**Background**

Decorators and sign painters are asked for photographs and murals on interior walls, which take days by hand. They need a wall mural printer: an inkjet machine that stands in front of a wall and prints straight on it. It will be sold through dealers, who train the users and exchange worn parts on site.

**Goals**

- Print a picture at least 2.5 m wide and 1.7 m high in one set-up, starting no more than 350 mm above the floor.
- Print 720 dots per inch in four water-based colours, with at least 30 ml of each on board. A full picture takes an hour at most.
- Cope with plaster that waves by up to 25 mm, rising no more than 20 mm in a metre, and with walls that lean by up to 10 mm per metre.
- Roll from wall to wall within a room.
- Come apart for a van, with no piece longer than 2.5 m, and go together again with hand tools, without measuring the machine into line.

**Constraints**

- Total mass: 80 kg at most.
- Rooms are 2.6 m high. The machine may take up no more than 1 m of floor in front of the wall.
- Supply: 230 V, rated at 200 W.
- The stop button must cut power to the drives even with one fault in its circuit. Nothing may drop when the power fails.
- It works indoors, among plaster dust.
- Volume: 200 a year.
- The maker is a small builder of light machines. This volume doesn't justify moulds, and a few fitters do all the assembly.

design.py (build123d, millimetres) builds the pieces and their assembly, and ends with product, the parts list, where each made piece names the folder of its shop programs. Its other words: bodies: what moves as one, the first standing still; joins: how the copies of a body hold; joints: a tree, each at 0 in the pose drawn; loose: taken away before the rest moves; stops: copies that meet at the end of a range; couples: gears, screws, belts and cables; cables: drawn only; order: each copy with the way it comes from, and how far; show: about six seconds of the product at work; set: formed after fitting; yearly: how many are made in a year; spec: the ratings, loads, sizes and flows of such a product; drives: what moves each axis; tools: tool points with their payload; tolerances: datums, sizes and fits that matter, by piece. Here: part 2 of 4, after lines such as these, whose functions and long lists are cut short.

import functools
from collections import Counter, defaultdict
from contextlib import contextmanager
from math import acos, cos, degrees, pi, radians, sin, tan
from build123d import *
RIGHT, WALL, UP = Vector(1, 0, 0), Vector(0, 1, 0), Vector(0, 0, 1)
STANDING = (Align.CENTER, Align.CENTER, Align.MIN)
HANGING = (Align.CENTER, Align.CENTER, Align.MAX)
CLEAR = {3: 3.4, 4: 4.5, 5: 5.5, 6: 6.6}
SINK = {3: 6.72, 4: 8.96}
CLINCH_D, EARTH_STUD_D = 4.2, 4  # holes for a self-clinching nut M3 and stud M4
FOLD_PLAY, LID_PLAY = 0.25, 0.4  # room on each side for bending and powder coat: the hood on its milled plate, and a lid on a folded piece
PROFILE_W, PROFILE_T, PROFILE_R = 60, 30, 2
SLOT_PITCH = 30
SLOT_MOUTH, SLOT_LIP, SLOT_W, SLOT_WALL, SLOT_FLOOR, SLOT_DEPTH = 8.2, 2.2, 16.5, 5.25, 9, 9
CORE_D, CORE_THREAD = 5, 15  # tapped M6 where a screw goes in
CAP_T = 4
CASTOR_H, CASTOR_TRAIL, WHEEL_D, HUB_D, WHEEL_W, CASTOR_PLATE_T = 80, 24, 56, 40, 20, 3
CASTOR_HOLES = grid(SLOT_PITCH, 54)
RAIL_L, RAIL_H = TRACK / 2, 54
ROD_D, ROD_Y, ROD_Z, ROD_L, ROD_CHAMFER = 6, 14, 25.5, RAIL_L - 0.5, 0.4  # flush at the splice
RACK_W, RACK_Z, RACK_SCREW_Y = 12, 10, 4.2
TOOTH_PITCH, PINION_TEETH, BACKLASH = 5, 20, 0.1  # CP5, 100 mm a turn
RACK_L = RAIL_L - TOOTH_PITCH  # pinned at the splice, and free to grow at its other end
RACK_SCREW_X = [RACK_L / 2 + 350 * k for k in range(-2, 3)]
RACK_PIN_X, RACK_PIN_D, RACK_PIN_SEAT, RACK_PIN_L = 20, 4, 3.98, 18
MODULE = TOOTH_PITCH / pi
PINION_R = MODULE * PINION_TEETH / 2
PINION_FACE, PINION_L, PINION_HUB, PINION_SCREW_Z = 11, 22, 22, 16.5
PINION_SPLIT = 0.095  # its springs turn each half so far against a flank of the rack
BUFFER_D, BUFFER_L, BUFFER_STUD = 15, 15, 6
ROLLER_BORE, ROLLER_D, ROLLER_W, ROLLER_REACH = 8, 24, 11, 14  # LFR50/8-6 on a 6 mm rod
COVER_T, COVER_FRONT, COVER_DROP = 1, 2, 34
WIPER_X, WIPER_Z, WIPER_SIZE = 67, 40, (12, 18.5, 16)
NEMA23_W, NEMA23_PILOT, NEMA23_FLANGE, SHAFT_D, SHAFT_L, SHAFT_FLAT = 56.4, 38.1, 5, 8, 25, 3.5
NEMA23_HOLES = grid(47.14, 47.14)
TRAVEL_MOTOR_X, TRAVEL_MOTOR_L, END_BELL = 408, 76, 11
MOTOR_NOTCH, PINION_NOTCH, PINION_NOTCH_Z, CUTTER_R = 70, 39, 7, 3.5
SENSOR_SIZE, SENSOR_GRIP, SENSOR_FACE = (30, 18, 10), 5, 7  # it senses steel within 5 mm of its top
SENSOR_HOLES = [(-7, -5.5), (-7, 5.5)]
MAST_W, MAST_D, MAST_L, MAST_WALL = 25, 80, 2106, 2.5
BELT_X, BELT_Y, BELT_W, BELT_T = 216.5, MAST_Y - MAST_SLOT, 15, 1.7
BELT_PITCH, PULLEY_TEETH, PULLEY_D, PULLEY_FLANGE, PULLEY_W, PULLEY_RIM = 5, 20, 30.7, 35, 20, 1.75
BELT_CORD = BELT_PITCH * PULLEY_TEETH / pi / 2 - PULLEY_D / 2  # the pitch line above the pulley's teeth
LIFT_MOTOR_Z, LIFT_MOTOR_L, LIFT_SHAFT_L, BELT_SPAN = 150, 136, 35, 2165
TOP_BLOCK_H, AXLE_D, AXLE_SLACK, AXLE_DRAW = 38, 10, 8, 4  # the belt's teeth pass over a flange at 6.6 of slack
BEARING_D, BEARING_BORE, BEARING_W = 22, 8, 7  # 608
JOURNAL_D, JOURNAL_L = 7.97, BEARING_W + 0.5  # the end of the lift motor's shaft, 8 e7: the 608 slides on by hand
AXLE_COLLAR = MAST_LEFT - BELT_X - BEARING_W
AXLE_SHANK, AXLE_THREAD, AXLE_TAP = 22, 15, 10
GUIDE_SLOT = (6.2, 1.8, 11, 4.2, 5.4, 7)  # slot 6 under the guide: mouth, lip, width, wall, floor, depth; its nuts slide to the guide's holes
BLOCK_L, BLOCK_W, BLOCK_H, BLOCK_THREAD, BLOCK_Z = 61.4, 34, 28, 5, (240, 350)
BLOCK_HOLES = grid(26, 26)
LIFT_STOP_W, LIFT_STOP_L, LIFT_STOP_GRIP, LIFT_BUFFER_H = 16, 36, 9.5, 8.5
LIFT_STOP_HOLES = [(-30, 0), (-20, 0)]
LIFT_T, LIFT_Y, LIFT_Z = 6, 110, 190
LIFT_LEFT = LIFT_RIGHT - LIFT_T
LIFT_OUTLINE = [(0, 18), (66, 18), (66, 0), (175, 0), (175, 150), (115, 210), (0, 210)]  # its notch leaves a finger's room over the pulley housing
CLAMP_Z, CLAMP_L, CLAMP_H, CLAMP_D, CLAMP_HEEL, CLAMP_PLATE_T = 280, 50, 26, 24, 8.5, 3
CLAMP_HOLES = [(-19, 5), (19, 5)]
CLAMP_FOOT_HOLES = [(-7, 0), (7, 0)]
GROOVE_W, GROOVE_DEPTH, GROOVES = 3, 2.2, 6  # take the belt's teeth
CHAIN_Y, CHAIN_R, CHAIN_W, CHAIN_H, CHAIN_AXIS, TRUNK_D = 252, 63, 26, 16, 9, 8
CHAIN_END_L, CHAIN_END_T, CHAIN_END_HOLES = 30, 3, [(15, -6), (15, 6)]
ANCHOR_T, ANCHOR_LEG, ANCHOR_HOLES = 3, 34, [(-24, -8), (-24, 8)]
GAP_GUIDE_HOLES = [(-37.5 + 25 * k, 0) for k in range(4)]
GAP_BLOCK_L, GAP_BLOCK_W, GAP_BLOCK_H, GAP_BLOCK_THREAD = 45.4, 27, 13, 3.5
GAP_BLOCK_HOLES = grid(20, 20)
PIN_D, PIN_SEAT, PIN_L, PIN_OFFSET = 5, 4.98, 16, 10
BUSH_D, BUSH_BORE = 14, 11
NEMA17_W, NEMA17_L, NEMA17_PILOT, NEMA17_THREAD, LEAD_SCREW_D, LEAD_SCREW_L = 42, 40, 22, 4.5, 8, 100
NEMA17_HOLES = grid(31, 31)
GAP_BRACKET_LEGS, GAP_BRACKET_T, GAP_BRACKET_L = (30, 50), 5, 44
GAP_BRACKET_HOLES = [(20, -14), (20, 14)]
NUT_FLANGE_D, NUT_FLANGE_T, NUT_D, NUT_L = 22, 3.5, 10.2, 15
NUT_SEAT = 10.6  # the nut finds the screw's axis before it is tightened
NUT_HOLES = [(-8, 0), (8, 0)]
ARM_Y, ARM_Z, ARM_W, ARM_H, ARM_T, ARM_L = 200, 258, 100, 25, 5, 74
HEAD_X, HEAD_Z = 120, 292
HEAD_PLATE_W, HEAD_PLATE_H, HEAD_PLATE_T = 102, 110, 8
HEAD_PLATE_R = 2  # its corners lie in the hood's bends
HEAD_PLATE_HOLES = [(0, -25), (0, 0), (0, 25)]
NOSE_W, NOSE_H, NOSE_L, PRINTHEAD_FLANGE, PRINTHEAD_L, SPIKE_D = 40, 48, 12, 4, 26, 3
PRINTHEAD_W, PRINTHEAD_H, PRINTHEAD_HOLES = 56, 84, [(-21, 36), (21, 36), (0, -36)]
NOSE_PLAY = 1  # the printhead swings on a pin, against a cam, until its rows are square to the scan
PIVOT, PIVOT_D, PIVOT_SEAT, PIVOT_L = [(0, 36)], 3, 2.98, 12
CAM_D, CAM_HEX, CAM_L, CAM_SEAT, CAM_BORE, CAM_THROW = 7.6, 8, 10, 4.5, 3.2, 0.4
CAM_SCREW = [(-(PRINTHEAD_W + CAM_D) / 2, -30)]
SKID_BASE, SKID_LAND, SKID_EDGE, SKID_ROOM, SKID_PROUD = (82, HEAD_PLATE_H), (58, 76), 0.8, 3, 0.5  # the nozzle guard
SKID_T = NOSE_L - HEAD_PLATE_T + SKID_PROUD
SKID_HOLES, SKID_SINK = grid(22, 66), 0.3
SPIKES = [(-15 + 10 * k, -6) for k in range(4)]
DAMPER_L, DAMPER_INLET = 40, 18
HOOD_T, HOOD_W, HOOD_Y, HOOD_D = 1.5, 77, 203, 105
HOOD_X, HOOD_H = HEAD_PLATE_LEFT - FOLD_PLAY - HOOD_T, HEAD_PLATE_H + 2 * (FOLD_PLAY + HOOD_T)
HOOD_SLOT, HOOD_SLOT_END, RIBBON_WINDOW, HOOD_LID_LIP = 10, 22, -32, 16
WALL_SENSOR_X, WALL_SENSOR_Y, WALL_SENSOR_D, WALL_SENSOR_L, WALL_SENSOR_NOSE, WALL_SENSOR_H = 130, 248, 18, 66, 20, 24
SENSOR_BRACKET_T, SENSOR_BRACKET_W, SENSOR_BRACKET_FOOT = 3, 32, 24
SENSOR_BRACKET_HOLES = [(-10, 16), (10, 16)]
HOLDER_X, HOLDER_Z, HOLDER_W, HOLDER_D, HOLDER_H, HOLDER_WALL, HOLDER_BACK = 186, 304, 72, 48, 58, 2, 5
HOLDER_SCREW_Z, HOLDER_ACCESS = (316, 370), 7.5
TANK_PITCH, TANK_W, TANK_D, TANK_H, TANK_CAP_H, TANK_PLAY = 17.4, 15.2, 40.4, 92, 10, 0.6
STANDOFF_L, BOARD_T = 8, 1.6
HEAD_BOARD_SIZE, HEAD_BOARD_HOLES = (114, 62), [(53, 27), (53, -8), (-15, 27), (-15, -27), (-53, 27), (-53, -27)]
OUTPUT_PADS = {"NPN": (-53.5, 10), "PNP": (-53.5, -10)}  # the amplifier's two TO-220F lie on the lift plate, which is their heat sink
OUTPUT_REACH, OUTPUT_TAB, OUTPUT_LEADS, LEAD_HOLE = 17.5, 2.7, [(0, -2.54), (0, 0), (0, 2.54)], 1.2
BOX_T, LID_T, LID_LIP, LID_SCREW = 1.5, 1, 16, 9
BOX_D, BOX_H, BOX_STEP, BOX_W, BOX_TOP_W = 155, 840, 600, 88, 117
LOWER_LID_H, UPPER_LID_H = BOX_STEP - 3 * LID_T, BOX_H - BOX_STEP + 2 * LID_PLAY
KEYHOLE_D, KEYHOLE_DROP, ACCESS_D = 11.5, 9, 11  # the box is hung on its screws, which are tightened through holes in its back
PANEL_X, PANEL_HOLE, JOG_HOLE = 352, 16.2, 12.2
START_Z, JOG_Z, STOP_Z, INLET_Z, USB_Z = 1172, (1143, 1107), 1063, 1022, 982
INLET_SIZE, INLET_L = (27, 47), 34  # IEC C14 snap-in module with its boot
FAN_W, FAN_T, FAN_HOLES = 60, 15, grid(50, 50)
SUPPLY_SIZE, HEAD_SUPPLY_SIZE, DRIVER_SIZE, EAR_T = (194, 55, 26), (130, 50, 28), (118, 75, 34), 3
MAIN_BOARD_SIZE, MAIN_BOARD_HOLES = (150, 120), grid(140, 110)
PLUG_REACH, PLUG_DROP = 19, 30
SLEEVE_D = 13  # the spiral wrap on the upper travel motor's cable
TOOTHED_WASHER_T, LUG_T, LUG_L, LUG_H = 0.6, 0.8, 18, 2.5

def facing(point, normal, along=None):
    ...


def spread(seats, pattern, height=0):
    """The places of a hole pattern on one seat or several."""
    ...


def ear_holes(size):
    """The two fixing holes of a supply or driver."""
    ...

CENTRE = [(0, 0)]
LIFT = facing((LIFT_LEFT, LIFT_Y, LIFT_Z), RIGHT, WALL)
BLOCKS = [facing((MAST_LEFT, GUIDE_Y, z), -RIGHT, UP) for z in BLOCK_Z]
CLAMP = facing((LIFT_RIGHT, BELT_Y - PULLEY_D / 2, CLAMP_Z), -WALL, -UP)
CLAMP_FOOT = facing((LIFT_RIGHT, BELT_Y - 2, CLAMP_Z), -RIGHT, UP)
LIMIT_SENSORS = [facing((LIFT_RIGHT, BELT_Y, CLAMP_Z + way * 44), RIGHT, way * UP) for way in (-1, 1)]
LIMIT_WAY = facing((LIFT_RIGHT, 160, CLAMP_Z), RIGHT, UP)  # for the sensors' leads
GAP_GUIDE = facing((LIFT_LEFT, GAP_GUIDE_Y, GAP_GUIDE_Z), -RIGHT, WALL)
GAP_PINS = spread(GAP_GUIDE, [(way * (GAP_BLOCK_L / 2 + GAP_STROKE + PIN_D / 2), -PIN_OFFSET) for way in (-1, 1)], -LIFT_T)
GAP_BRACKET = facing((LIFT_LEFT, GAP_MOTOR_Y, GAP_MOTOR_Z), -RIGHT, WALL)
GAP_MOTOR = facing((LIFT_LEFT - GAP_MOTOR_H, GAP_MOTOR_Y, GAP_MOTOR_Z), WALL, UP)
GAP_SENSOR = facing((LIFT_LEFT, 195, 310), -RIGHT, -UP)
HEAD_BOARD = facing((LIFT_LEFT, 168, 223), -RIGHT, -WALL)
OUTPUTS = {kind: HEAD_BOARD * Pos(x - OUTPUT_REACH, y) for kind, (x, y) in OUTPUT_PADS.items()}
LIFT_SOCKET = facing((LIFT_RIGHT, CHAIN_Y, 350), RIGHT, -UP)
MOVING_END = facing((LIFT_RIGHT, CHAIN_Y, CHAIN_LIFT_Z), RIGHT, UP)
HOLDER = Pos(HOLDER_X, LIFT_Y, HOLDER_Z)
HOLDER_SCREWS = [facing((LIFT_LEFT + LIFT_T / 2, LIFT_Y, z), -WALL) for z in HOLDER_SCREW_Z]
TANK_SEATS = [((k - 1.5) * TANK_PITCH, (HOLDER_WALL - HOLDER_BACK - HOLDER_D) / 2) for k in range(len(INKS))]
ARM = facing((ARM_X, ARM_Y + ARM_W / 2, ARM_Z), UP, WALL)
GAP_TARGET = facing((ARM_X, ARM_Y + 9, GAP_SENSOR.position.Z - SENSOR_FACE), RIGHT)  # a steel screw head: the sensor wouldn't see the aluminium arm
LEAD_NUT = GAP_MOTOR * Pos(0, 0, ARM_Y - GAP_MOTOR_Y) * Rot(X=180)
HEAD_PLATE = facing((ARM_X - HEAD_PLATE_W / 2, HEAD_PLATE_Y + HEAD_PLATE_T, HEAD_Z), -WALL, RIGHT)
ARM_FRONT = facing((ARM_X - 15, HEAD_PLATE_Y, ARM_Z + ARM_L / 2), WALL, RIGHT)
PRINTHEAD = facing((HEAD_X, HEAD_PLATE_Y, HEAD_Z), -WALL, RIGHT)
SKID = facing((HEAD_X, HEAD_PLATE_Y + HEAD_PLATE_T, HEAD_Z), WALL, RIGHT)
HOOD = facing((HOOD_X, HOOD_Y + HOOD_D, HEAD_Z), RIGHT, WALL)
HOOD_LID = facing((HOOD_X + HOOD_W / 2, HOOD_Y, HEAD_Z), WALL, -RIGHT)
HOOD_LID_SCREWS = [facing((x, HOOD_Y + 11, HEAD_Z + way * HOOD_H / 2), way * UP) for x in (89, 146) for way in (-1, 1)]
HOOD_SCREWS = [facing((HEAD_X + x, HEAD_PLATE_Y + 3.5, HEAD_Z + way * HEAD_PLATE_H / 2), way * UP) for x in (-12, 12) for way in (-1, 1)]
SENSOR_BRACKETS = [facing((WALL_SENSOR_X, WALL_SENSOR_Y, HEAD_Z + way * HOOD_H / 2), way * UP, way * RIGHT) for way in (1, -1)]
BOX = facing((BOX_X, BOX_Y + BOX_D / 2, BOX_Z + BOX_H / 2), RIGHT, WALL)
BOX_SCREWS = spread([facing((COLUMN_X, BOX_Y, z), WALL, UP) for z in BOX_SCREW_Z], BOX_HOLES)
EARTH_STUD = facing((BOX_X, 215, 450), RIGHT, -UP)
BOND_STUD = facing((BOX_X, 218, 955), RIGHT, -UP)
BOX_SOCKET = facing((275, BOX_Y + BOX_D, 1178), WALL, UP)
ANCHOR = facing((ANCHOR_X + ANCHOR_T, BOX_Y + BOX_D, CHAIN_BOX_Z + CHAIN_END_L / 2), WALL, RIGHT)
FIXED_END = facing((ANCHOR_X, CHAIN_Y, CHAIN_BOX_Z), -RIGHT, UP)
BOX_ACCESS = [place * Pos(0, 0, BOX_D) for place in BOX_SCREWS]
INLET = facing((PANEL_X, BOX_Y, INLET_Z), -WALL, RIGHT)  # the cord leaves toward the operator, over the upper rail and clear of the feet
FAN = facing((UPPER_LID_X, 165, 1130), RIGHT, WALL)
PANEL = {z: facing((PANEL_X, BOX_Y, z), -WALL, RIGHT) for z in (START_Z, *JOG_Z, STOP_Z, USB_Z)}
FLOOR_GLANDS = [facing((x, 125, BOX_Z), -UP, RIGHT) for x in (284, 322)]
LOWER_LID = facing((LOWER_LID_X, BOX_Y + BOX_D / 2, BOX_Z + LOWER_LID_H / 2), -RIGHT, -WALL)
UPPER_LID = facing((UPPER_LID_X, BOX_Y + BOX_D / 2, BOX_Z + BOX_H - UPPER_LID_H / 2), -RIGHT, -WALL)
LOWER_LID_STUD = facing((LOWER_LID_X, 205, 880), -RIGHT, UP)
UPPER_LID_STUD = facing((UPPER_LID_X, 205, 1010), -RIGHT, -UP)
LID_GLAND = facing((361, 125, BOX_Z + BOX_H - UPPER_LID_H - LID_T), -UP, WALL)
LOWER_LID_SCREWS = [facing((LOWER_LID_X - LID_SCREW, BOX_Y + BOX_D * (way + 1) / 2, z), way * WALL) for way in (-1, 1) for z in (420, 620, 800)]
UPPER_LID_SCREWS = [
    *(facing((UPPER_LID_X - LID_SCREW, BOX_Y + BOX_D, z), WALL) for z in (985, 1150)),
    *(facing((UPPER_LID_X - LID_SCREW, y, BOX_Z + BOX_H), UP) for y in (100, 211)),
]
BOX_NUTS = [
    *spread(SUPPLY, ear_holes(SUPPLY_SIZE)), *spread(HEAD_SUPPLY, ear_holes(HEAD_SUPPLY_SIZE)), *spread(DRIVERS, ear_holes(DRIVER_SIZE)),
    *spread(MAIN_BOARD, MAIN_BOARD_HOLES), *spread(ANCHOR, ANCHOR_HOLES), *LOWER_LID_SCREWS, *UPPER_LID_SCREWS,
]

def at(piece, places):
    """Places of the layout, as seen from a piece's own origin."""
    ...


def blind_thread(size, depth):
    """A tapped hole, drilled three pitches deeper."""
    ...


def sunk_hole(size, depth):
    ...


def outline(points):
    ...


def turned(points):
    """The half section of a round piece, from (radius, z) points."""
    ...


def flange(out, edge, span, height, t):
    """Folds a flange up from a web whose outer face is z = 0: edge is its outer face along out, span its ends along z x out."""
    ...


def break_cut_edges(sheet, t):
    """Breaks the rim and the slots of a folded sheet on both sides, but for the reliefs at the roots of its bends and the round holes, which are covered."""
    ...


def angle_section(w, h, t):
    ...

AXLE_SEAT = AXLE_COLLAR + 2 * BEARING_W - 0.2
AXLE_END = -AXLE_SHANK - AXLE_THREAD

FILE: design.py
AXLE_NOSE = [(BEARING_BORE / 2 - 0.4, AXLE_SEAT), (BEARING_BORE / 2, AXLE_SEAT - 0.4), (BEARING_BORE / 2, AXLE_COLLAR), (5.75, AXLE_COLLAR), (5.75, 3), (8, 3), (8, 0)]
AXLE_TAIL = [(3.2, AXLE_END), (4, AXLE_END + 0.8), (4, -AXLE_SHANK), (AXLE_D / 2 - 0.4, -AXLE_SHANK), (AXLE_D / 2, 0.4 - AXLE_SHANK), (AXLE_D / 2, 0)]


def make_idler_axle():  # drawn up by the tension screw, then locked by its nut
    with BuildPart() as axle:
        revolve(turned([(0, AXLE_SEAT), *AXLE_NOSE, *reversed(AXLE_TAIL), (0, AXLE_END)]))
        with Locations((0, 0, AXLE_SEAT)):
            blind_thread(5, AXLE_TAP)
        with Locations(facing((0, 0, -MAST_W / 2), RIGHT)):
            Hole(2)
    return axle.part


def make_lift_stop():  # carries a buffer, and is the limit sensor's target
    with BuildPart() as stop:
        Box(LIFT_STOP_L, LIFT_STOP_W, LIFT_STOP_W, align=(Align.MAX, Align.CENTER, Align.MIN))
        with Locations(*spread(Pos(0, 0, LIFT_STOP_W), LIFT_STOP_HOLES)):
            CounterBoreHole(CLEAR[4] / 2, 4, LIFT_STOP_W - LIFT_STOP_GRIP, LIFT_STOP_W)
        with Locations(facing((0, 0, LIFT_BUFFER_H), RIGHT)):
            blind_thread(4, BUFFER_STUD + 1)
    return stop.part


FAN_SLOTS = [(8 * k, length) for k, length in zip(range(-3, 4), (28, 46, 54, 56, 54, 46, 28))]


def make_control_box(brushed=True):
    t, d, h = BOX_T, BOX_D / 2, BOX_H / 2
    with BuildPart() as box:
        Box(BOX_D - 4 * t, BOX_H - 4 * t, t, align=STANDING)
        for way in (-1, 1):
            flange(way * RIGHT, d, (2.5 * t - h, h - 2.5 * t), BOX_W, t)
            with Locations((way * (d - t / 2), BOX_STEP - h, BOX_W)):
                Box(t, BOX_H - BOX_STEP - 2.5 * t, BOX_TOP_W - BOX_W, align=(Align.CENTER, Align.MIN, Align.MIN))
        for way, width in ((-1, BOX_W), (1, BOX_TOP_W)):
            flange(way * WALL, h, (2.5 * t - d, d - 2.5 * t), 2 * t, t)
            with Locations((0, way * (h - t / 2), 2 * t)):
                Box(BOX_D - 2 * t, t, width - 2 * t, align=STANDING)
        for places, size in (
            (BOX_NUTS, CLINCH_D),
            ([EARTH_STUD, BOND_STUD], EARTH_STUD_D),
            (BOX_ACCESS, ACCESS_D),
            ([PANEL[z] for z in JOG_Z], JOG_HOLE),
            ([PANEL[START_Z], PANEL[STOP_Z], PANEL[USB_Z], BOX_SOCKET, *FLOOR_GLANDS], PANEL_HOLE),
        ):
            with at(BOX, places):
                Hole(size / 2, 2 * t)
        if brushed:
            break_cut_edges(box, t)
        with BuildSketch(Plane(BOX.inverse() * INLET)):
            RectangleRounded(INLET_SIZE[0] + 0.4, INLET_SIZE[1] + 0.4, 1)
        with BuildSketch(*(Plane(BOX.inverse() * place).offset(t) for place in BOX_SCREWS)):
            with Locations((-KEYHOLE_DROP / 2, 0)):
                SlotCenterToCenter(KEYHOLE_DROP, CLEAR[6])
            with Locations((-KEYHOLE_DROP, 0)):
                Circle(KEYHOLE_D / 2)
        extrude(amount=-t, mode=Mode.SUBTRACT)
    return box.part


def make_lower_lid(brushed=True):
    t, d, h = LID_T, BOX_D / 2 + LID_PLAY, LOWER_LID_H / 2
    with BuildPart() as lid:
        with BuildSketch():
            Rectangle(2 * d - 2 * t, 2 * h)
            with Locations((0, 110 - h)):  # the fan's air comes in here
                with GridLocations(56, 12, 2, 10):
                    SlotOverall(46, 5, mode=Mode.SUBTRACT)
        extrude(amount=t)
        for way in (-1, 1):
            flange(way * RIGHT, d + t, (-h, h), LID_LIP, t)
        with at(LOWER_LID, LOWER_LID_SCREWS):
            Hole(CLEAR[3] / 2, 2 * t)
        with at(LOWER_LID, LOWER_LID_STUD):
            Hole(EARTH_STUD_D / 2, 2 * t)
        if brushed:
            break_cut_edges(lid, t)
    return lid.part


def make_upper_lid(brushed=True):
    t, d, h = LID_T, BOX_D / 2, UPPER_LID_H / 2
    with BuildPart() as lid:
        with Locations((t / 2, 0)):
            Box(BOX_D - t, 2 * h - 2 * t, t, align=STANDING)
        flange(-RIGHT, d + t, (2 * t - h, h - 2 * t), LID_LIP, t)
        flange(WALL, h + t, (-d, d - 2 * t), LID_LIP, t)
        flange(-WALL, h + t, (2 * t - d, d), BOX_TOP_W - BOX_W + t / 2, t)
        with at(UPPER_LID, UPPER_LID_SCREWS):
            Hole(CLEAR[3] / 2, 2 * t)
        with at(UPPER_LID, UPPER_LID_STUD):
            Hole(EARTH_STUD_D / 2, 2 * t)
        with at(UPPER_LID, LID_GLAND):
            Hole(PANEL_HOLE / 2, 2 * t)
        with at(UPPER_LID, spread(FAN, FAN_HOLES)):
            Hole(CLEAR[4] / 2, 2 * t)
        with BuildSketch(Plane(UPPER_LID.inverse() * FAN)):
            for y, length in FAN_SLOTS:
                with Locations((0, y)):
                    SlotOverall(length, 5)
        extrude(amount=-t, mode=Mode.SUBTRACT)
        if brushed:
            break_cut_edges(lid, t)
    return lid.part


def make_chain_anchor():
    t, w = ANCHOR_T, CHAIN_END_L / 2
    with BuildPart() as anchor:
        with Locations((-2 * t, 0, 0)):
            Box(ANCHOR_LEG - 2 * t, 2 * w, t, align=(Align.MAX, Align.CENTER, Align.MIN))
        flange(RIGHT, 0, (-w, w), ANCHOR_LEG, t)
        fillet(anchor.edges().filter_by(Axis.Z).group_by(Axis.X)[0] + anchor.edges().filter_by(Axis.X).group_by(Axis.Z)[-1], 3)
        with Locations(*ANCHOR_HOLES):
            Hole(CLEAR[3] / 2)
        with at(ANCHOR, spread(FIXED_END, CHAIN_END_HOLES)):
            Hole(1.5, 2 * t)
    return anchor.part


# ---------------------------------------------------------------- print unit


def make_lift_plate():
    with BuildPart() as plate:
        with BuildSketch() as sketch:
            add(outline(LIFT_OUTLINE))
            fillet(sketch.vertices(), 4)
        extrude(amount=LIFT_T)
        with at(LIFT, spread(BLOCKS, BLOCK_HOLES, BLOCK_H + LIFT_T) + spread(CLAMP_FOOT, CLAMP_FOOT_HOLES, LIFT_T)):
            sunk_hole(4, LIFT_T)
        for places, size in (
            (spread([GAP_SENSOR, *LIMIT_SENSORS], SENSOR_HOLES) + spread(GAP_GUIDE, GAP_GUIDE_HOLES) + spread(HEAD_BOARD, HEAD_BOARD_HOLES), 3),
            ([*OUTPUTS.values(), *spread(MOVING_END, CHAIN_END_HOLES)], 3),
            (spread(GAP_BRACKET, GAP_BRACKET_HOLES), 4),
            (GAP_PINS, PIN_SEAT),
            ([LIMIT_WAY], BUSH_D),
            ([LIFT_SOCKET], 16.25),
        ):
            with at(LIFT, places):
                Hole(size / 2, 2 * LIFT_T)
        with at(LIFT, HOLDER_SCREWS):
            blind_thread(3, 8)
    return plate.part


GROOVE_X = [(k - (GROOVES - 1) / 2) * BELT_PITCH for k in range(GROOVES)]


def make_belt_clamp():
    with BuildPart() as clamp:
        with Locations((0, 0, -CLAMP_D)):
            Box(CLAMP_L, CLAMP_H, CLAMP_D, align=(Align.CENTER, Align.MIN, Align.MIN))
        Box(CLAMP_L, CLAMP_HEEL, BELT_T, align=(Align.CENTER, Align.MIN, Align.MIN))
        with BuildSketch(Plane.XY.offset(-GROOVE_DEPTH)):
            with Locations(*((x, CLAMP_HEEL + CLAMP_H / 2) for x in GROOVE_X)):
                SlotCenterToCenter(CLAMP_H, GROOVE_W, rotation=90)
        extrude(amount=GROOVE_DEPTH + BELT_T, mode=Mode.SUBTRACT)
        with Locations(*spread(Pos(0, 0, BELT_T), CLAMP_HOLES)):
            blind_thread(4, 8)
        with at(CLAMP, spread(CLAMP_FOOT, CLAMP_FOOT_HOLES)):
            blind_thread(4, 8)
    return clamp.part


def make_clamp_plate():
    with BuildPart() as plate:
        with BuildSketch():
            with Locations((0, 0.3)):
                RectangleRounded(CLAMP_L - 1, CLAMP_H - 1, 2, align=(Align.CENTER, Align.MIN))
            with Locations(*CLAMP_HOLES):
                Circle(CLEAR[4] / 2, mode=Mode.SUBTRACT)
        extrude(amount=CLAMP_PLATE_T)
    return plate.part


def make_gap_motor_bracket():
    with BuildPart() as bracket:
        extrude(Plane.XZ * angle_section(*GAP_BRACKET_LEGS, GAP_BRACKET_T), amount=GAP_BRACKET_L / 2, both=True)
        with Locations(*GAP_BRACKET_HOLES):
            Hole(CLEAR[4] / 2, GAP_BRACKET_T)
        with at(GAP_BRACKET, GAP_MOTOR):
            Hole(NEMA17_PILOT / 2, GAP_BRACKET_T)
        with at(GAP_BRACKET, spread(GAP_MOTOR, NEMA17_HOLES)):
            Hole(CLEAR[3] / 2, GAP_BRACKET_T)
    return bracket.part


def make_head_arm():
    with BuildPart() as arm:
        with BuildSketch():
            Rectangle(ARM_W, ARM_H, align=(Align.CENTER, Align.MIN))
            with Locations((0, ARM_T)):
                Rectangle(ARM_W - 2 * ARM_T, ARM_H, align=(Align.CENTER, Align.MIN), mode=Mode.SUBTRACT)
        extrude(amount=ARM_L)
        for places, size in (
            (spread(GAP_GUIDE, GAP_BLOCK_HOLES, GAP_BLOCK_H), CLEAR[3]),
            ([LEAD_NUT], NUT_SEAT),
            (spread(LEAD_NUT, NUT_HOLES), 3),
            (spread(ARM_FRONT, HEAD_PLATE_HOLES) + [GAP_TARGET], 4),
        ):
            with at(ARM, places):
                Hole(size / 2, ARM_T)
    return arm.part


def make_head_plate():
    with BuildPart() as plate:
        with BuildSketch():
            RectangleRounded(HEAD_PLATE_W, HEAD_PLATE_H, HEAD_PLATE_R)
        extrude(amount=HEAD_PLATE_T)
        with BuildSketch(Plane(HEAD_PLATE.inverse() * PRINTHEAD)):
            RectangleRounded(NOSE_W + NOSE_PLAY, NOSE_H + NOSE_PLAY, CUTTER_R)
        extrude(amount=-HEAD_PLATE_T, mode=Mode.SUBTRACT)
        with at(HEAD_PLATE, spread(PRINTHEAD, PRINTHEAD_HOLES + CAM_SCREW) + spread(SKID, SKID_HOLES)):
            Hole(1.5)
        with at(HEAD_PLATE, spread(PRINTHEAD, PIVOT)):
            Hole(PIVOT_SEAT / 2)
        with at(HEAD_PLATE, spread(ARM_FRONT, HEAD_PLATE_HOLES, HEAD_PLATE_T)):
            sunk_hole(4, HEAD_PLATE_T)
        with at(HEAD_PLATE, HOOD_SCREWS):
            blind_thread(3, 6)
    return plate.part


CAM_PROFILE = [(CAM_D / 2, CAM_L - CAM_SEAT), (CAM_D / 2, CAM_L - 0.3), (CAM_D / 2 - 0.3, CAM_L)]


def make_skew_cam():  # turned with a spanner, then clamped by its screw
    with BuildPart() as cam:
        with BuildSketch():
            RegularPolygon(CAM_HEX / 2, 6, major_radius=False)
        extrude(amount=CAM_L - CAM_SEAT)
        revolve(turned([(0, CAM_L - CAM_SEAT), *CAM_PROFILE, (0, CAM_L)]))
        with Locations((0, CAM_THROW)):
            Hole(CAM_BORE / 2)
    return cam.part


def make_nozzle_guard():  # a ramp on every side, and a land that meets the wall before the nozzles do
    with BuildPart() as guard:
        with BuildSketch():
            RectangleRounded(*SKID_BASE, 3)
        extrude(amount=SKID_EDGE)
        for size, height, r in ((SKID_BASE, SKID_EDGE, 3), (SKID_LAND, SKID_T, 8)):
            with BuildSketch(Plane.XY.offset(height)):
                RectangleRounded(*size, r)
        loft()
        with BuildSketch():
            RectangleRounded(NOSE_W + 2 * SKID_ROOM, NOSE_H + 2 * SKID_ROOM, 4 + SKID_ROOM)
        extrude(amount=SKID_T, mode=Mode.SUBTRACT)
        with Locations(*spread(Pos(0, 0, SKID_T - SKID_SINK), SKID_HOLES)):
            sunk_hole(3, SKID_T)
    return guard.part


def make_hood():
    t, h, length = HOOD_T, HOOD_H / 2, HOOD_D - 2 * HOOD_T
    with BuildPart() as hood:
        with BuildSketch():
            Rectangle(length, HOOD_H - 4 * t, align=(Align.MAX, Align.CENTER))
            with Locations((-length / 2, 0)):  # vents
                with GridLocations(9, 0, 7, 1):
                    SlotOverall(64, 3.5, rotation=90, mode=Mode.SUBTRACT)
        extrude(amount=t)
        flange(WALL, h, (0, length), HOOD_W, t)
        flange(-WALL, h, (-length, 0), HOOD_W, t)
        with at(HOOD, HOOD_SCREWS):
            Hole(CLEAR[3] / 2, 2 * t)
        with at(HOOD, spread(SENSOR_BRACKETS, SENSOR_BRACKET_HOLES) + HOOD_LID_SCREWS):
            Hole(CLINCH_D / 2, 2 * t)
    return hood.part


def make_hood_lid():  # its slots are open at the side: it comes off with ink tubes and ribbon in place, and the wall sensors stay set
    t, w, h = HOOD_T, HOOD_W / 2, HOOD_H / 2 + LID_PLAY + HOOD_T
    with BuildPart() as lid:
        with BuildSketch():
            Rectangle(HOOD_W, 2 * h - 4 * t)
            with Locations(*((HOOD_LID.position.X - HEAD_X + HOOD_SLOT_END, y) for y in (SPIKES[0][1] + DAMPER_INLET, RIBBON_WINDOW))):
                SlotOverall(HOOD_W, HOOD_SLOT, align=(Align.MAX, Align.CENTER), mode=Mode.SUBTRACT)
        extrude(amount=t)
        for way in (-1, 1):
            flange(way * WALL, h, (-w, w), HOOD_LID_LIP, t)
        with at(HOOD_LID, HOOD_LID_SCREWS):
            Hole(CLEAR[3] / 2, 2 * t)
    return lid.part


SENSOR_EYE = facing((0, 0, WALL_SENSOR_H), WALL)


def make_sensor_bracket():
    t, w = SENSOR_BRACKET_T, SENSOR_BRACKET_W / 2
    with BuildPart() as bracket:
        with Locations((0, 2 * t, 0)):
            Box(2 * w, SENSOR_BRACKET_FOOT - 2 * t, t, align=(Align.CENTER, Align.MIN, Align.MIN))
        flange(-WALL, 0, (-w, w), WALL_SENSOR_H, t)
        with Locations(SENSOR_EYE):
            Cylinder(w, t, align=STANDING)
            Hole(WALL_SENSOR_D / 2 + 0.15, 2 * t)
        with Locations(*SENSOR_BRACKET_HOLES):
            Hole(CLEAR[3] / 2, 2 * t)
    return bracket.part


def make_tank_holder():
    with BuildPart() as holder:
        with BuildSketch():
            RectangleRounded(HOLDER_W, HOLDER_D, 2, align=(Align.CENTER, Align.MAX))
        extrude(amount=HOLDER_H)
        with BuildSketch(Plane.XZ):
            with Locations((LIFT_LEFT + LIFT_T / 2 - HOLDER_X, 0)):
                RectangleRounded(20, HOLDER_SCREW_Z[1] + 8 - HOLDER_Z, 4, align=(Align.CENTER, Align.MIN))
        extrude(amount=HOLDER_BACK)
        with Locations(*spread(Pos(0, 0, HOLDER_WALL), TANK_SEATS)):
            Box(TANK_W + TANK_PLAY, TANK_D + TANK_PLAY, HOLDER_H, align=STANDING, mode=Mode.SUBTRACT)
        with at(HOLDER, spread(HOLDER_SCREWS, CENTRE, HOLDER_BACK)):
            sunk_hole(3, HOLDER_BACK)
        with at(HOLDER, spread(HOLDER_SCREWS[0], CENTRE, HOLDER_D)):
            Hole(HOLDER_ACCESS / 2, 2 * HOLDER_WALL)
    return holder.part

def circuit_board(size, holes, leads=()):
    with BuildPart() as board:
        with BuildSketch():
            RectangleRounded(*size, 2)
            with Locations(*holes):
                Circle(1.6, mode=Mode.SUBTRACT)
            for lead in leads:
                with Locations(lead):
                    Circle(LEAD_HOLE / 2, mode=Mode.SUBTRACT)
        extrude(amount=BOARD_T)
    return board.part


def make_main_board():
    return circuit_board(MAIN_BOARD_SIZE, MAIN_BOARD_HOLES)


def make_head_board():
    return circuit_board(HEAD_BOARD_SIZE, HEAD_BOARD_HOLES, spread([Pos(pad) for pad in OUTPUT_PADS.values()], OUTPUT_LEADS))


# ---------------------------------------------------------------- bought parts


def hex_socket(across, depth, top):
    with BuildSketch(Plane.XY.offset(top), mode=Mode.PRIVATE) as socket:
        RegularPolygon(across / 2, 6, major_radius=False)
    extrude(socket.sketch, amount=-depth, mode=Mode.SUBTRACT)


def shank(d, length):
    return [(0, -length), (0.4 * d, -length), (d / 2, 0.1 * d - length)]


def make_button_screw(d, length):  # ISO 7380
    head, height, key = {3: (5.7, 1.65, 2), 4: (7.6, 2.2, 2.5), 5: (9.5, 2.75, 3), 6: (10.5, 3.3, 4)}[d]
    with BuildPart() as screw:
        with BuildSketch(Plane.XZ):
            with BuildLine():
                Polyline((0.6 * key, height), (0, height), *shank(d, length), (d / 2, 0), (head / 2, 0), (head / 2, 0.15 * height))
                RadiusArc((head / 2, 0.15 * height), (0.6 * key, height), -0.6 * head)
            make_face()
        revolve()
        hex_socket(key, 0.6 * height, height)
    return screw.part


def make_cap_screw(d, length):  # ISO 4762
    head, key = {3: (5.5, 2.5), 4: (7, 3)}[d]
    with BuildPart() as screw:
        revolve(turned([*shank(d, length), (d / 2, 0), (head / 2, 0), (head / 2, 0.9 * d), (0.45 * head, d), (0, d)]))
        hex_socket(key, 0.55 * d, d)
    return screw.part


def make_sunk_screw(d, length):  # ISO 10642
    with BuildPart() as screw:
        revolve(turned([*shank(d, length), (d / 2, (d - SINK[d]) / 2), (SINK[d] / 2, 0), (0, 0)]))
        hex_socket({3: 2, 4: 2.5}[d], 0.4 * d, 0)
    return screw.part


def make_set_screw():  # ISO 4026 M4x8
    with BuildPart() as screw:
        revolve(turned([*shank(4, 8), (2, 0), (0, 0)]))
        hex_socket(2, 2.3, 0)
    return screw.part


def make_nut(d, across, height):
    with BuildPart() as nut:
        with BuildSketch():
            RegularPolygon(across / 2, 6, major_radius=False)
            Circle(d / 2, mode=Mode.SUBTRACT)
        extrude(amount=height)
    return nut.part


def make_lock_nut(d, across, height, overall):  # ISO 10511
    with BuildPart() as nut:
        add(make_nut(d, across, height))
        revolve(turned([(d / 2, height), (0.47 * across, height), (0.4 * across, overall), (d / 2, overall)]))
    return nut.part


def make_clinch_nut():
    with BuildPart() as nut:
        revolve(turned([(1.5, -0.9), (CLINCH_D / 2, -0.9), (CLINCH_D / 2, 0), (3.15, 0), (3.15, 1.5), (1.5, 1.5)]))
    return nut.part


def make_ring(bore, outside, width):
    with BuildPart() as ring:
        Cylinder(outside / 2, width, align=STANDING)
        Hole(bore / 2)
    return ring.part


def make_pin(d, length):  # ISO 2338
    with BuildPart() as pin:
        Cylinder(d / 2, length, align=STANDING)
        chamfer(pin.edges().filter_by(GeomType.CIRCLE), d / 10)
    return pin.part


def make_slot_nut(d):  # M6 for slot 8, M4 for slot 6; z = 0 is the profile's face
    length, floor, half = {6: (16, SLOT_DEPTH, [(3.9, -0.7), (3.9, -SLOT_LIP), (8, -SLOT_LIP), (8, -5), (5.5, -7.5)]),
                           4: (13, GUIDE_SLOT[-1], [(2.9, -0.5), (2.9, -GUIDE_SLOT[1]), (5.2, -GUIDE_SLOT[1]), (5.2, -4), (3.7, -5.5)])}[d]
    with BuildPart() as nut:
        extrude(Plane.YZ * outline(half + [(-x, y) for x, y in reversed(half)]), amount=length / 2, both=True)
        Hole(d / 2)
        with Locations((length / 2 - 2.5, 0, 1.5 - floor)):  # the sprung ball that keeps it where it is put
            Sphere(1.5)
    return nut.part


def make_end_cap():
    with BuildPart() as cap:
        with BuildSketch():
            RectangleRounded(PROFILE_W, PROFILE_T, PROFILE_R)
        extrude(amount=CAP_T)
        chamfer(cap.edges().group_by(Axis.Z)[-1], 0.8)
        with GridLocations(SLOT_PITCH, 0, 2, 1):  # pegs of four ribs, 5.4 across as sold, drawn crushed
            Box(CORE_D - 0.05, 1, 10, align=HANGING)
            Box(1, CORE_D - 0.05, 10, align=HANGING)
    return cap.part


WHEEL_SEAT = facing((-CASTOR_TRAIL, 0, WHEEL_D / 2 - CASTOR_H), WALL)


def make_castor_plate():
    with BuildPart() as plate:
        with BuildSketch():
            RectangleRounded(56, 72, 6)
            with Locations(*CASTOR_HOLES):
                Circle(CLEAR[6] / 2, mode=Mode.SUBTRACT)
        extrude(amount=-CASTOR_PLATE_T)
        revolve(turned([(0, -1), (18, -1), (18, -7), (5, -7), (5, -12), (8, -12), (8, -14), (0, -14)]))
    return plate.part


def make_castor_fork(pedal_down):
    axle = (WHEEL_SEAT.position.X, WHEEL_SEAT.position.Z)
    with BuildPart() as fork:
        with BuildSketch(Plane.XZ) as cheek:
            add(outline([(14, -9), (-24, -9), (axle[0] - 9, axle[1] - 8), (axle[0] + 5, axle[1] - 8), (14, -20)]))
            fillet(cheek.vertices().group_by(Axis.Y)[0], 6)
        extrude(amount=WHEEL_W / 2 + 3, both=True)
        with Locations((0, 0, -11.95)):
            Box(100, WHEEL_W + 0.4, CASTOR_H, align=HANGING, mode=Mode.SUBTRACT)
            Cylinder(20, 4.9, align=STANDING)
        Hole(5.05)
        with Locations(WHEEL_SEAT):
            Cylinder(4, WHEEL_W + 10)
        pivot = Vector(-42, -14)
        pedal = [pivot + Vector(point).rotate(Axis.Z, pedal_down) for point in ((-16, 1), (-32, 6), (-50, 6), (-50, 0), (-34, 0), (-18, -10))]
        extrude(Plane.XZ * outline([(-20, -9), (-42, -11), *pedal, (-42, -22), (-20, -16)]), amount=WHEEL_W / 2, both=True)
    return fork.part


def make_castor_wheel():
    with BuildPart() as wheel:
        Cylinder(HUB_D / 2, WHEEL_W)
        for way in (-1, 1):
            revolve(turned([(8, way * WHEEL_W / 2), (9, way * 6), (16, way * 6), (18, way * WHEEL_W / 2)]), mode=Mode.SUBTRACT)
        Hole(4.05)
    return wheel.part


def make_castor_tyre():
    with BuildPart() as tyre:
        Cylinder(WHEEL_D / 2, WHEEL_W)
        fillet(tyre.edges().filter_by(GeomType.CIRCLE), 4)
        Hole(HUB_D / 2)
    return tyre.part


def make_buffer():
    with BuildPart() as buffer:
        Cylinder(BUFFER_D / 2, BUFFER_L, align=STANDING)
        fillet(buffer.edges().sort_by(Axis.Z)[-1], 2)
        Cylinder(2, BUFFER_STUD, align=HANGING)
    return buffer.part


def make_roller():
    with BuildPart() as roller:
        add(make_ring(12.6, ROLLER_D, ROLLER_W))
        with Locations((0, 0, ROLLER_W / 2)):
            Torus(ROLLER_REACH, ROD_D / 2 + 0.01, mode=Mode.SUBTRACT)
    return roller.part


def make_wiper():  # z = 0 lies on the cover, and its felt on the rod; drawn solid
    with BuildPart() as wiper:
        with Locations((0, RAIL_H / 2 + 0.5 - WIPER_Z, 0)):
            Box(*WIPER_SIZE, align=(Align.CENTER, Align.MIN, Align.MIN))
        with Locations(facing((0, ROD_Z - WIPER_Z, ROD_Y - COVER_FRONT - COVER_T), RIGHT)):
            Hole(ROD_D / 2 + 0.02)
        Hole(2, 8)
    return wiper.part


def make_rack():  # both ends lie in the middle of a gap, so two racks butt in pitch
    slope, pitch_line = tan(radians(20)), RACK_W - MODULE
    gap = TOOTH_PITCH / 4 + BACKLASH / 2
    root, tip = (gap - 1.25 * MODULE * slope, pitch_line - 1.25 * MODULE), (gap + MODULE * slope, RACK_W)
    tooth = [root, tip, (TOOTH_PITCH - tip[0], tip[1]), (TOOTH_PITCH - root[0], root[1])]
    teeth = [(x + TOOTH_PITCH * k, y) for k in range(round(RACK_L / TOOTH_PITCH)) for x, y in tooth]
    with BuildPart() as rack:
        extrude(Face(Wire.make_polygon([(RACK_L, 0), (RACK_L, root[1]), *reversed(teeth), (0, root[1]), (0, 0)])), amount=RACK_W, dir=UP)
        with Locations(*((x, RACK_SCREW_Y) for x in RACK_SCREW_X)):
            Hole(CLEAR[4] / 2, 2 * RACK_W)
        with Locations((RACK_PIN_X, RACK_SCREW_Y), (RACK_L - RACK_PIN_X, RACK_SCREW_Y)):
            Hole(RACK_PIN_D / 2 + 0.01, 2 * RACK_W)
    return rack.part


def pinion_section():
    base, tip, root = PINION_R * cos(radians(20)), PINION_R + MODULE, PINION_R - 1.25 * MODULE
    involute = lambda r: tan(acos(base / r)) - acos(base / r)
    half = lambda r: (TOOTH_PITCH / 2 - BACKLASH) / 2 / PINION_R + involute(PINION_R) - involute(max(r, base))
    polar = lambda r, a: (r * cos(a), r * sin(a))
    radii = [base + (tip - base) * (k / 5) ** 1.5 for k in range(6)]
    step = 2 * pi / PINION_TEETH
    with BuildSketch(mode=Mode.PRIVATE) as section:
        with BuildLine():
            for a in (k * step for k in range(PINION_TEETH)):
                for way in (-1, 1):
                    Line(polar(root, a + way * (half(root) + 0.015)), polar(base, a + way * half(base)))
                    Spline(*(polar(r, a + way * half(r)) for r in radii))
                RadiusArc(polar(tip, a - half(tip)), polar(tip, a + half(tip)), -tip)
                RadiusArc(polar(root, a + half(root) + 0.015), polar(root, a + step - half(root) - 0.015), -root)
        make_face()
    return section.sketch


def make_pinion():  # two halves, sprung against each other, leave no play in the rack
    with BuildPart() as pinion:
        for way, z in ((-1, 0), (1, (PINION_FACE + 0.1) / 2)):
            extrude(Pos(0, 0, z) * Rot(Z=way * degrees(PINION_SPLIT / PINION_R)) * pinion_section(), amount=(PINION_FACE - 0.1) / 2, dir=UP)
        Cylinder(PINION_HUB / 2, PINION_L, align=STANDING)
        Hole(SHAFT_D / 2)
        chamfer(pinion.edges().group_by(Axis.Z)[-1], 0.5)
        with Locations(facing((PINION_HUB / 2, 0, PINION_SCREW_Z), RIGHT)):
            Hole(2, PINION_HUB / 2)
    return pinion.part


def motor_section():
    """A NEMA 23 body, its corners relieved for the screws."""
    with BuildSketch(mode=Mode.PRIVATE) as section:
        Rectangle(NEMA23_W, NEMA23_W)
        with GridLocations(NEMA23_W, NEMA23_W, 2, 2):
            RectangleRounded(19, 19, 4.5, mode=Mode.SUBTRACT)
    return section.sketch


ROTOR_D, ROTOR_Z = 34, (12, 60)


def make_motor(length):  # the shaft points to -z
    with BuildPart() as motor:
        with BuildSketch():
            RectangleRounded(NEMA23_W, NEMA23_W, 4)
            with Locations(*NEMA23_HOLES):
                Circle(2.5, mode=Mode.SUBTRACT)
        extrude(amount=NEMA23_FLANGE)
        extrude(motor_section(), amount=length)
        Cylinder(NEMA23_PILOT / 2 - 0.02, 1.6, align=HANGING)
        revolve(turned([(0, -2), (4.03, -2), (4.03, ROTOR_Z[0] - 0.1), (ROTOR_D / 2 + 0.2, ROTOR_Z[0] - 0.1), (ROTOR_D / 2 + 0.2, ROTOR_Z[1] + 0.1), (0, ROTOR_Z[1] + 0.1)]), mode=Mode.SUBTRACT)
    return motor.part


def make_end_bell():
    with BuildPart() as bell:
        extrude(motor_section(), amount=END_BELL)
        with Locations((0, 0, END_BELL)):
            Hole(8, 1)
    return bell.part


def make_motor_shaft(length, journal=0):
    end = [(JOURNAL_D / 2, 0.5 - length), (JOURNAL_D / 2, journal - length), (SHAFT_D / 2, journal - length)] if journal else [(SHAFT_D / 2, 0.5 - length)]
    with BuildPart() as shaft:
        revolve(turned([(0, -length), (3.5, -length), *end, (SHAFT_D / 2, ROTOR_Z[0]), (ROTOR_D / 2, ROTOR_Z[0]), (ROTOR_D / 2, ROTOR_Z[1]), (0, ROTOR_Z[1])]))
        with Locations((SHAFT_FLAT, 0, -5)):
            Box(2, SHAFT_D, SHAFT_L - 5, align=(Align.MIN, Align.CENTER, Align.MAX), mode=Mode.SUBTRACT)
    return shaft.part


def toothed_wheel(bore):
    with BuildPart() as wheel:
        with BuildSketch():
            Circle(PULLEY_D / 2)
            with PolarLocations(PULLEY_D / 2 - 0.65, PULLEY_TEETH, start_angle=180 / PULLEY_TEETH):
                Circle(1.55, mode=Mode.SUBTRACT)
        extrude(amount=PULLEY_W / 2, both=True)
        with Locations((0, 0, (PULLEY_W - PULLEY_RIM) / 2), (0, 0, (PULLEY_RIM - PULLEY_W) / 2)):
            Cylinder(PULLEY_FLANGE / 2, PULLEY_RIM)
        Hole(bore / 2)
    return wheel.part


def make_pulley():
    with BuildPart() as pulley:
        add(toothed_wheel(SHAFT_D))
        with Locations(*(facing(way * PULLEY_D / 2, way) for way in (RIGHT, WALL))):
            Hole(2, PULLEY_D / 2 - 2.5)
    return pulley.part


def make_idler():  # with the outer rings of its two bearings
    with BuildPart() as idler:
        add(toothed_wheel(12.6))
        with Locations((0, 0, -PULLEY_W / 2), (0, 0, PULLEY_W / 2)):
            Hole(BEARING_D / 2, PULLEY_W / 2 - BEARING_W)
    return idler.part


def make_belt():  # its back from the pitch line outward, without the teeth
    with BuildPart() as belt:
        with BuildSketch():
            with Locations((BELT_SPAN / 2, -BELT_CORD)):
                SlotCenterToCenter(BELT_SPAN, PULLEY_D + 2 * BELT_CORD + 2 * BELT_T)
                SlotCenterToCenter(BELT_SPAN, PULLEY_D + 2 * BELT_CORD, mode=Mode.SUBTRACT)
        extrude(amount=BELT_W / 2, both=True)
    return belt.part


def guide_section(w, h, more=0.0):
    """A profile rail with its waist, across y; more gives the room that a block leaves round it."""
    half = [(w / 2, 0), (w / 2, 0.4 * h), (w / 2 - 0.12 * h, 0.52 * h), (w / 2 - 0.12 * h, 0.66 * h), (w / 2, 0.78 * h), (w / 2, h + more)]
    return Plane.YZ * outline([(y + more, z) for y, z in half] + [(-y - more, z) for y, z in reversed(half)])


def make_guide(w, h, span, holes, size, grip):
    with BuildPart() as guide:
        extrude(Pos(span[0], 0, 0) * guide_section(w, h), amount=span[1] - span[0], dir=RIGHT)
        with Locations(*spread(Pos(0, 0, h), holes)):
            CounterBoreHole(size / 2 + 0.25, {3: 3, 4: 3.75}[size], h - grip, h)
    return guide.part


def make_guide_block(w, h, length, width, top, holes, size, depth):
    with BuildPart() as block:
        with Locations((0, 0, top)):
            Box(length - 18, width, top - 0.3 * h, align=HANGING)
        with Locations((0, 0, top - 0.5)):  # end caps with their wipers
            Box(length, width - 0.6, top - 0.3 * h - 0.5, align=HANGING)
        extrude(guide_section(w, h, 0.03), amount=length, both=True, mode=Mode.SUBTRACT)
        with Locations(*spread(Pos(0, 0, top), holes)):
            Hole(size / 2, depth)
    return block.part


def make_gap_motor():  # the screw points to +z
    with BuildPart() as motor:
        with BuildSketch() as body:
            Rectangle(NEMA17_W, NEMA17_W)
            chamfer(body.vertices(), 4)
        extrude(amount=-NEMA17_L)
        Cylinder(NEMA17_PILOT / 2 - 0.02, 2, align=STANDING)
        revolve(turned([(0, 3), (4.03, 3), (4.03, -7.9), (11.2, -7.9), (11.2, -32.1), (0, -32.1)]), mode=Mode.SUBTRACT)
        with Locations(*NEMA17_HOLES):
            Hole(1.5, NEMA17_THREAD)
    return motor.part


def make_lead_screw():
    with BuildPart() as screw:
        revolve(turned([(0, -32), (11, -32), (11, -8), (LEAD_SCREW_D / 2, -8), (LEAD_SCREW_D / 2, LEAD_SCREW_L - 1), (3, LEAD_SCREW_L), (0, LEAD_SCREW_L)]))
    return screw.part


def make_lead_nut():
    with BuildPart() as nut:
        Cylinder(NUT_FLANGE_D / 2, NUT_FLANGE_T, align=STANDING)
        Cylinder(NUT_D / 2, NUT_L - NUT_FLANGE_T, align=HANGING)
        Hole(LEAD_SCREW_D / 2)
        with Locations(*NUT_HOLES):
            Hole(CLEAR[3] / 2)
    return nut.part


def make_proximity_sensor():
    with BuildPart() as sensor:
        Box(*SENSOR_SIZE, align=STANDING)
        with Locations(*spread(Pos(0, 0, SENSOR_SIZE[2]), SENSOR_HOLES)):
            CounterBoreHole(CLEAR[3] / 2, 3, SENSOR_SIZE[2] - SENSOR_GRIP, SENSOR_SIZE[2])
        with Locations((SENSOR_FACE, 0, SENSOR_SIZE[2])):
            Hole(5, 0.3)
    return sensor.part


def make_wall_sensor():  # it looks along +z
    r, nose = WALL_SENSOR_D / 2, WALL_SENSOR_NOSE
    with BuildPart() as sensor:
        revolve(turned([(0, nose - 1), (7, nose - 1), (7, nose), (r, nose), (r, -32), (8, -32), (8, nose + 6 - WALL_SENSOR_L), (4, nose - WALL_SENSOR_L), (0, nose - WALL_SENSOR_L)]))
    return sensor.part


def make_printhead():  # the nozzles look along -z
    with BuildPart() as head:
        with BuildSketch():
            RectangleRounded(PRINTHEAD_W, PRINTHEAD_H, 4)
            with Locations(*PRINTHEAD_HOLES):
                SlotOverall(CLEAR[3] + 0.6, CLEAR[3], mode=Mode.SUBTRACT)
            with Locations(*PIVOT):
                Circle(PIVOT_D / 2 + 0.01, mode=Mode.SUBTRACT)
        extrude(amount=PRINTHEAD_FLANGE)
        with BuildSketch():
            RectangleRounded(NOSE_W, NOSE_H, 4)
        extrude(amount=-NOSE_L)
        Box(44, 56, PRINTHEAD_L, align=STANDING)
        with Locations(*spread(Pos(0, 0, PRINTHEAD_L), SPIKES)):
            Cylinder(SPIKE_D / 2, 8, align=STANDING)
        with Locations((0, -25, PRINTHEAD_L)):  # the ribbon's socket
            Box(34, 4, 5, align=STANDING)
        with Locations(*((0, y, -NOSE_L) for y in (-12, -4, 4, 12))):  # four rows of nozzles, an inch long
            Box(25.4, 0.8, 0.4, mode=Mode.SUBTRACT)
    return head.part


def make_nozzle_cap():  # keeps the idle nozzles wet; a syringe on its port primes and clears them. Drawn without the port's stopper
    skirt = NOSE_L - HEAD_PLATE_T - 0.5
    with BuildPart() as cap:
        for more, low, high, mode in ((2, -skirt, 4, Mode.ADD), (-0.1, -skirt, 0, Mode.SUBTRACT), (-3, 0, 1.5, Mode.SUBTRACT)):
            with BuildSketch(Plane.XY.offset(low)):
                RectangleRounded(NOSE_W + 2 * more, NOSE_H + 2 * more, 4 + more)
            extrude(amount=high - low, mode=mode)
        with Locations((0, 16, 4)):  # Luer, ISO 80369-7
            Cylinder(4, 6, align=STANDING)
            Hole(2, 6)
    return cap.part


def make_transistor():  # TO-220F, its leads bent up through the board
    with BuildPart() as transistor:
        with Locations((-3.3, 0, 0)):
            Box(15.9, 10.2, OUTPUT_TAB, align=(Align.MIN, Align.CENTER, Align.MIN))
        with Locations((3.4, 0, 0)):
            Box(9.2, 10.2, 4.7, align=(Align.MIN, Align.CENTER, Align.MIN))
        Hole(1.6)
        with Locations(*spread(Pos(OUTPUT_REACH, 0, 2.6), OUTPUT_LEADS)):
            Box(6, 0.8, 0.5, align=(Align.MAX, Align.CENTER, Align.MIN))
            Cylinder(0.5, STANDOFF_L + BOARD_T - 1.6, align=STANDING)
    return transistor.part


def make_chain_end():  # the chain leaves along -x; the cable is tied to the comb at the other end
    t = CHAIN_END_T
    with BuildPart() as end:
        Box(CHAIN_END_L, CHAIN_W, t, align=(Align.MIN, Align.CENTER, Align.MIN))
        with Locations((0, (t - CHAIN_W) / 2, 0), (0, (CHAIN_W - t) / 2, 0)):
            Box(CHAIN_END_L - 10, t, CHAIN_AXIS + CHAIN_H / 2, align=(Align.MIN, Align.CENTER, Align.MIN))
        with Locations((CHAIN_END_L, -5, 0), (CHAIN_END_L, 5, 0)):
            Box(14, 3, 2 * t, mode=Mode.SUBTRACT)
        with Locations(*CHAIN_END_HOLES):
            Hole(CLEAR[3] / 2)
    return end.part


def make_damper():  # its valve holds back the ink of the higher tanks until the head draws; drawn solid
    with BuildPart() as damper:
        with BuildSketch(Plane.YZ):
            with Locations((10, DAMPER_L / 2)):
                RectangleRounded(32, DAMPER_L, 4)
        extrude(amount=4, both=True)
        Hole(SPIKE_D / 2 - 0.02, 9)
        with Locations((0, DAMPER_INLET, DAMPER_L)):
            Cylinder(2.5, 6, align=STANDING)
    return damper.part


def make_tank():
    with BuildPart() as tank:
        with BuildSketch():
            RectangleRounded(TANK_W, TANK_D, 2)
        extrude(amount=TANK_H)
        with Locations((0, 0, TANK_H)):
            Cylinder(5, TANK_CAP_H - 2, align=STANDING)
        with Locations((0, 0, 1)):
            Box(TANK_W - 2.4, TANK_D - 2.4, TANK_H - 2, align=STANDING, mode=Mode.SUBTRACT)
        with Locations((0, 0, TANK_H)):
            Hole(4, TANK_CAP_H)
    return tank.part


def make_tank_cap():  # with its dip tube and a vent
    top, dip = TANK_CAP_H, 4 - TANK_H
    with BuildPart() as cap:
        revolve(turned([(1, top + 4), (1.5, top + 4), (1.5, top), (6.5, top), (7, top - 0.5), (7, 0), (5, 0), (5, top - 2), (1.5, top - 2), (1.5, dip), (1, dip)]))
        with Locations((0, -3, top)):
            Hole(0.4, 2)
    return cap.part


def make_standoff():
    with BuildPart() as standoff:
        with BuildSketch():
            RegularPolygon(2.75, 6, major_radius=False)
        extrude(amount=STANDOFF_L)
        Cylinder(1.5, 4, align=HANGING)
        with Locations((0, 0, STANDOFF_L)):
            Hole(1.5, 6)
    return standoff.part


def make_supply(size):
    length, width, height = size
    with BuildPart() as supply:
        Box(length, width, EAR_T, align=STANDING)
        Box(length - 26, width, height, align=STANDING)
        with Locations(*((way * (length / 2 - 8), -way * 6, 0) for way in (-1, 1))):  # mains and output terminals
            Box(11, width - 26, 16, align=STANDING)
        with Locations(*ear_holes(size)):
            Hole(CLEAR[3] / 2)
        with Locations((0, 0, height)):
            with GridLocations(10, 0, int(length / 14), 1):
                Box(4, width - 16, 2, mode=Mode.SUBTRACT)
    return supply.part


def make_driver():
    length, width, height = DRIVER_SIZE
    with BuildPart() as driver:
        Box(length, width, EAR_T, align=STANDING)
        Box(length - 18, width, height - 8, align=STANDING)
        with Locations((-24, width / 2 - 8, 0), (24, width / 2 - 8, 0)):  # plug-in terminals: power and motor, signals
            Box(40, 12, height, align=STANDING)
        with Locations((0, -8, height - 8)):
            with GridLocations(8, 0, 11, 1):
                Box(4.5, 48, 10, mode=Mode.SUBTRACT)
        with Locations(*ear_holes(DRIVER_SIZE)):
            Hole(CLEAR[3] / 2)
    return driver.part


def make_inlet():
    w = INLET_SIZE[0] / 2
    with BuildPart() as inlet:
        with BuildSketch():
            RectangleRounded(31, 50, 2)
        extrude(amount=EAR_T)
        with BuildSketch():
            RectangleRounded(*INLET_SIZE, 1.5)
        extrude(amount=-INLET_L)
        for way in (-1, 1):  # its two catches
            with Locations((way * w, 12, 0)):
                Box(5, 10, 16, align=HANGING, mode=Mode.SUBTRACT)
            catch = [(w - 1, -16), (w, -16), (w, -6), (w + 0.7, -BOX_T), (w - 1, -BOX_T)]
            extrude(Plane.XZ.offset(-12) * outline([(way * x, z) for x, z in catch]), amount=4, both=True)
        with Locations((0, -12, EAR_T)):
            Box(24, 17, 17, align=HANGING, mode=Mode.SUBTRACT)
        with Locations((-7, -14, -14), (7, -14, -14), (0, -10, -14)):
            Box(2, 4, 14, align=STANDING)
        with Locations((0, 15, EAR_T)):  # the switch
            Box(19, 12, 4, align=STANDING)
    return inlet.part


def make_fan():
    with BuildPart() as fan:
        with BuildSketch():
            RectangleRounded(FAN_W, FAN_W, 4)
            Circle(FAN_W / 2 - 1.5, mode=Mode.SUBTRACT)
            with Locations(*FAN_HOLES):
                Circle(2.15, mode=Mode.SUBTRACT)
        extrude(amount=-FAN_T)
        with Locations((0, 0, -2)):
            Cylinder(12, FAN_T - 2, align=HANGING)
        with Locations(*(Pos(0, 0, 1 - FAN_T) * Rot(Z=turn) for turn in (0, 90))):
            Box(FAN_W - 1, 3, 2)
        with Locations(*(Rot(Z=turn) * Pos(19, 0, -7) * Rot(X=35) for turn in range(0, 360, 60))):
            Box(16, 12, 1)
    return fan.part


def make_panel_part(head, length, d=16):
    """A button or socket for a round hole; head is its (radius, z) outline in front of the panel."""
    with BuildPart() as part:
        revolve(turned([(0, -length), (d / 2 - 1, -length), (d / 2 - 1, -12), (d / 2, -12), (d / 2, 0), *head]))
    return part.part


START_HEAD = [(10, 0), (10, 3), (8, 3), (8, 5), (0, 5.5)]
STOP_HEAD = [(10, 0), (10, 5), (6, 5), (6, 10), (12, 10), (12, 16), (8, 19), (0, 20)]
JOG_HEAD = [(7, 0), (7, 2), (4.5, 2), (4.5, 4.5), (0, 5)]
USB_HEAD = [(10, 0), (10, 3), (6, 3), (6, -7), (0, -7)]
SOCKET_HEAD = [(10, 0), (10, 2), (7, 2), (7, 9), (0, 9)]


def make_plug():  # its cable leaves along +x
    with BuildPart() as plug:
        revolve(turned([(7, 2), (9.5, 2), (9.5, 12), (8, 12), (8, PLUG_REACH + 8), (0, PLUG_REACH + 8), (0, 9.5), (7, 9.5)]))
        with Locations(facing((0, 0, PLUG_REACH), RIGHT)):
            Cylinder(6.5, PLUG_DROP, align=STANDING)
    return plug.part


def make_gland():  # its seal has a hole for each cable, drawn as one
    with BuildPart() as gland:
        revolve(turned([(0, -8), (8, -8), (8, 0), (7.6, 0), (7.6, 5.5), (10.6, 5.5), (10.6, 19), (7.6, 25), (0, 25)]))
        with BuildSketch():
            RegularPolygon(9.5, 6, major_radius=False)
        extrude(amount=3.5)
        Hole(5.25)
    return gland.part


def make_bush():  # its flange lies on z = 0, and its barb behind the plate
    with BuildPart() as bush:
        revolve(turned([(BUSH_BORE / 2, 1.2), (BUSH_D / 2 + 1, 1.2), (BUSH_D / 2 + 1, 0), (BUSH_D / 2, 0), (BUSH_D / 2, -LIFT_T),
                        (BUSH_D / 2 + 0.6, -LIFT_T), (BUSH_D / 2 - 0.4, -LIFT_T - 1.2), (BUSH_BORE / 2, -LIFT_T - 1.2)]))
    return bush.part


def make_hole_plug():
    r = ACCESS_D / 2
    with BuildPart() as plug:
        revolve(turned([(0, 1.5), (r + 1, 1.5), (r + 2, 0), (r, 0), (r, -BOX_T), (r + 0.6, -BOX_T), (r - 0.4, -BOX_T - 2), (r - 1.6, -BOX_T - 2), (r - 1.6, 0), (0, 0)]))
    return plug.part


def make_cable_tie():
    with BuildPart() as tie:
        Cylinder(SLEEVE_D / 2 + 1.2, 4)
        with Locations((SLEEVE_D / 2, 0, 0)):
            Box(6, 6, 6, align=(Align.MIN, Align.CENTER, Align.CENTER))
        Hole(SLEEVE_D / 2)
    return tie.part


def make_earth_stud():
    with BuildPart() as stud:
        revolve(turned([(0, 0), (2, 0), (2, 11.5), (1.55, 12), (0, 12)]))
    return stud.part


def make_earth_lug():  # each wire has a lug of its own; those on one stud are drawn as one
    with BuildPart() as lug:
        with BuildSketch():
            Circle(4.5)
            Rectangle(14, 4, align=(Align.MIN, Align.CENTER))
            Circle(2.15, mode=Mode.SUBTRACT)
        extrude(amount=LUG_T)
        with Locations(facing((LUG_L, 0, LUG_H), RIGHT)):
            Cylinder(2.2, 9, align=HANGING)
    return lug.part


# ---------------------------------------------------------------- assembly, in its order

places, bodies, joins, joints, couples, stops = defaultdict(list), {"frame": []}, [], [], [], []
benches, working_on = [[]], ["frame"]


def normal(place):
    return Plane(place).z_dir


def numbers(vector):
    return [round(v, 4) for v in vector]


def new(piece, place, body=None):
    places[piece].append(place)
    name = f"{piece}-{len(places[piece])}"
    bodies.setdefault(body or working_on[-1], []).append(name)
    return name


def step(names, way=None, travel=0, **how):
    benches[-1].append({"put": names, **({"from": numbers(way.normalized()), "travel": travel} if way else {}), **how})
    return names
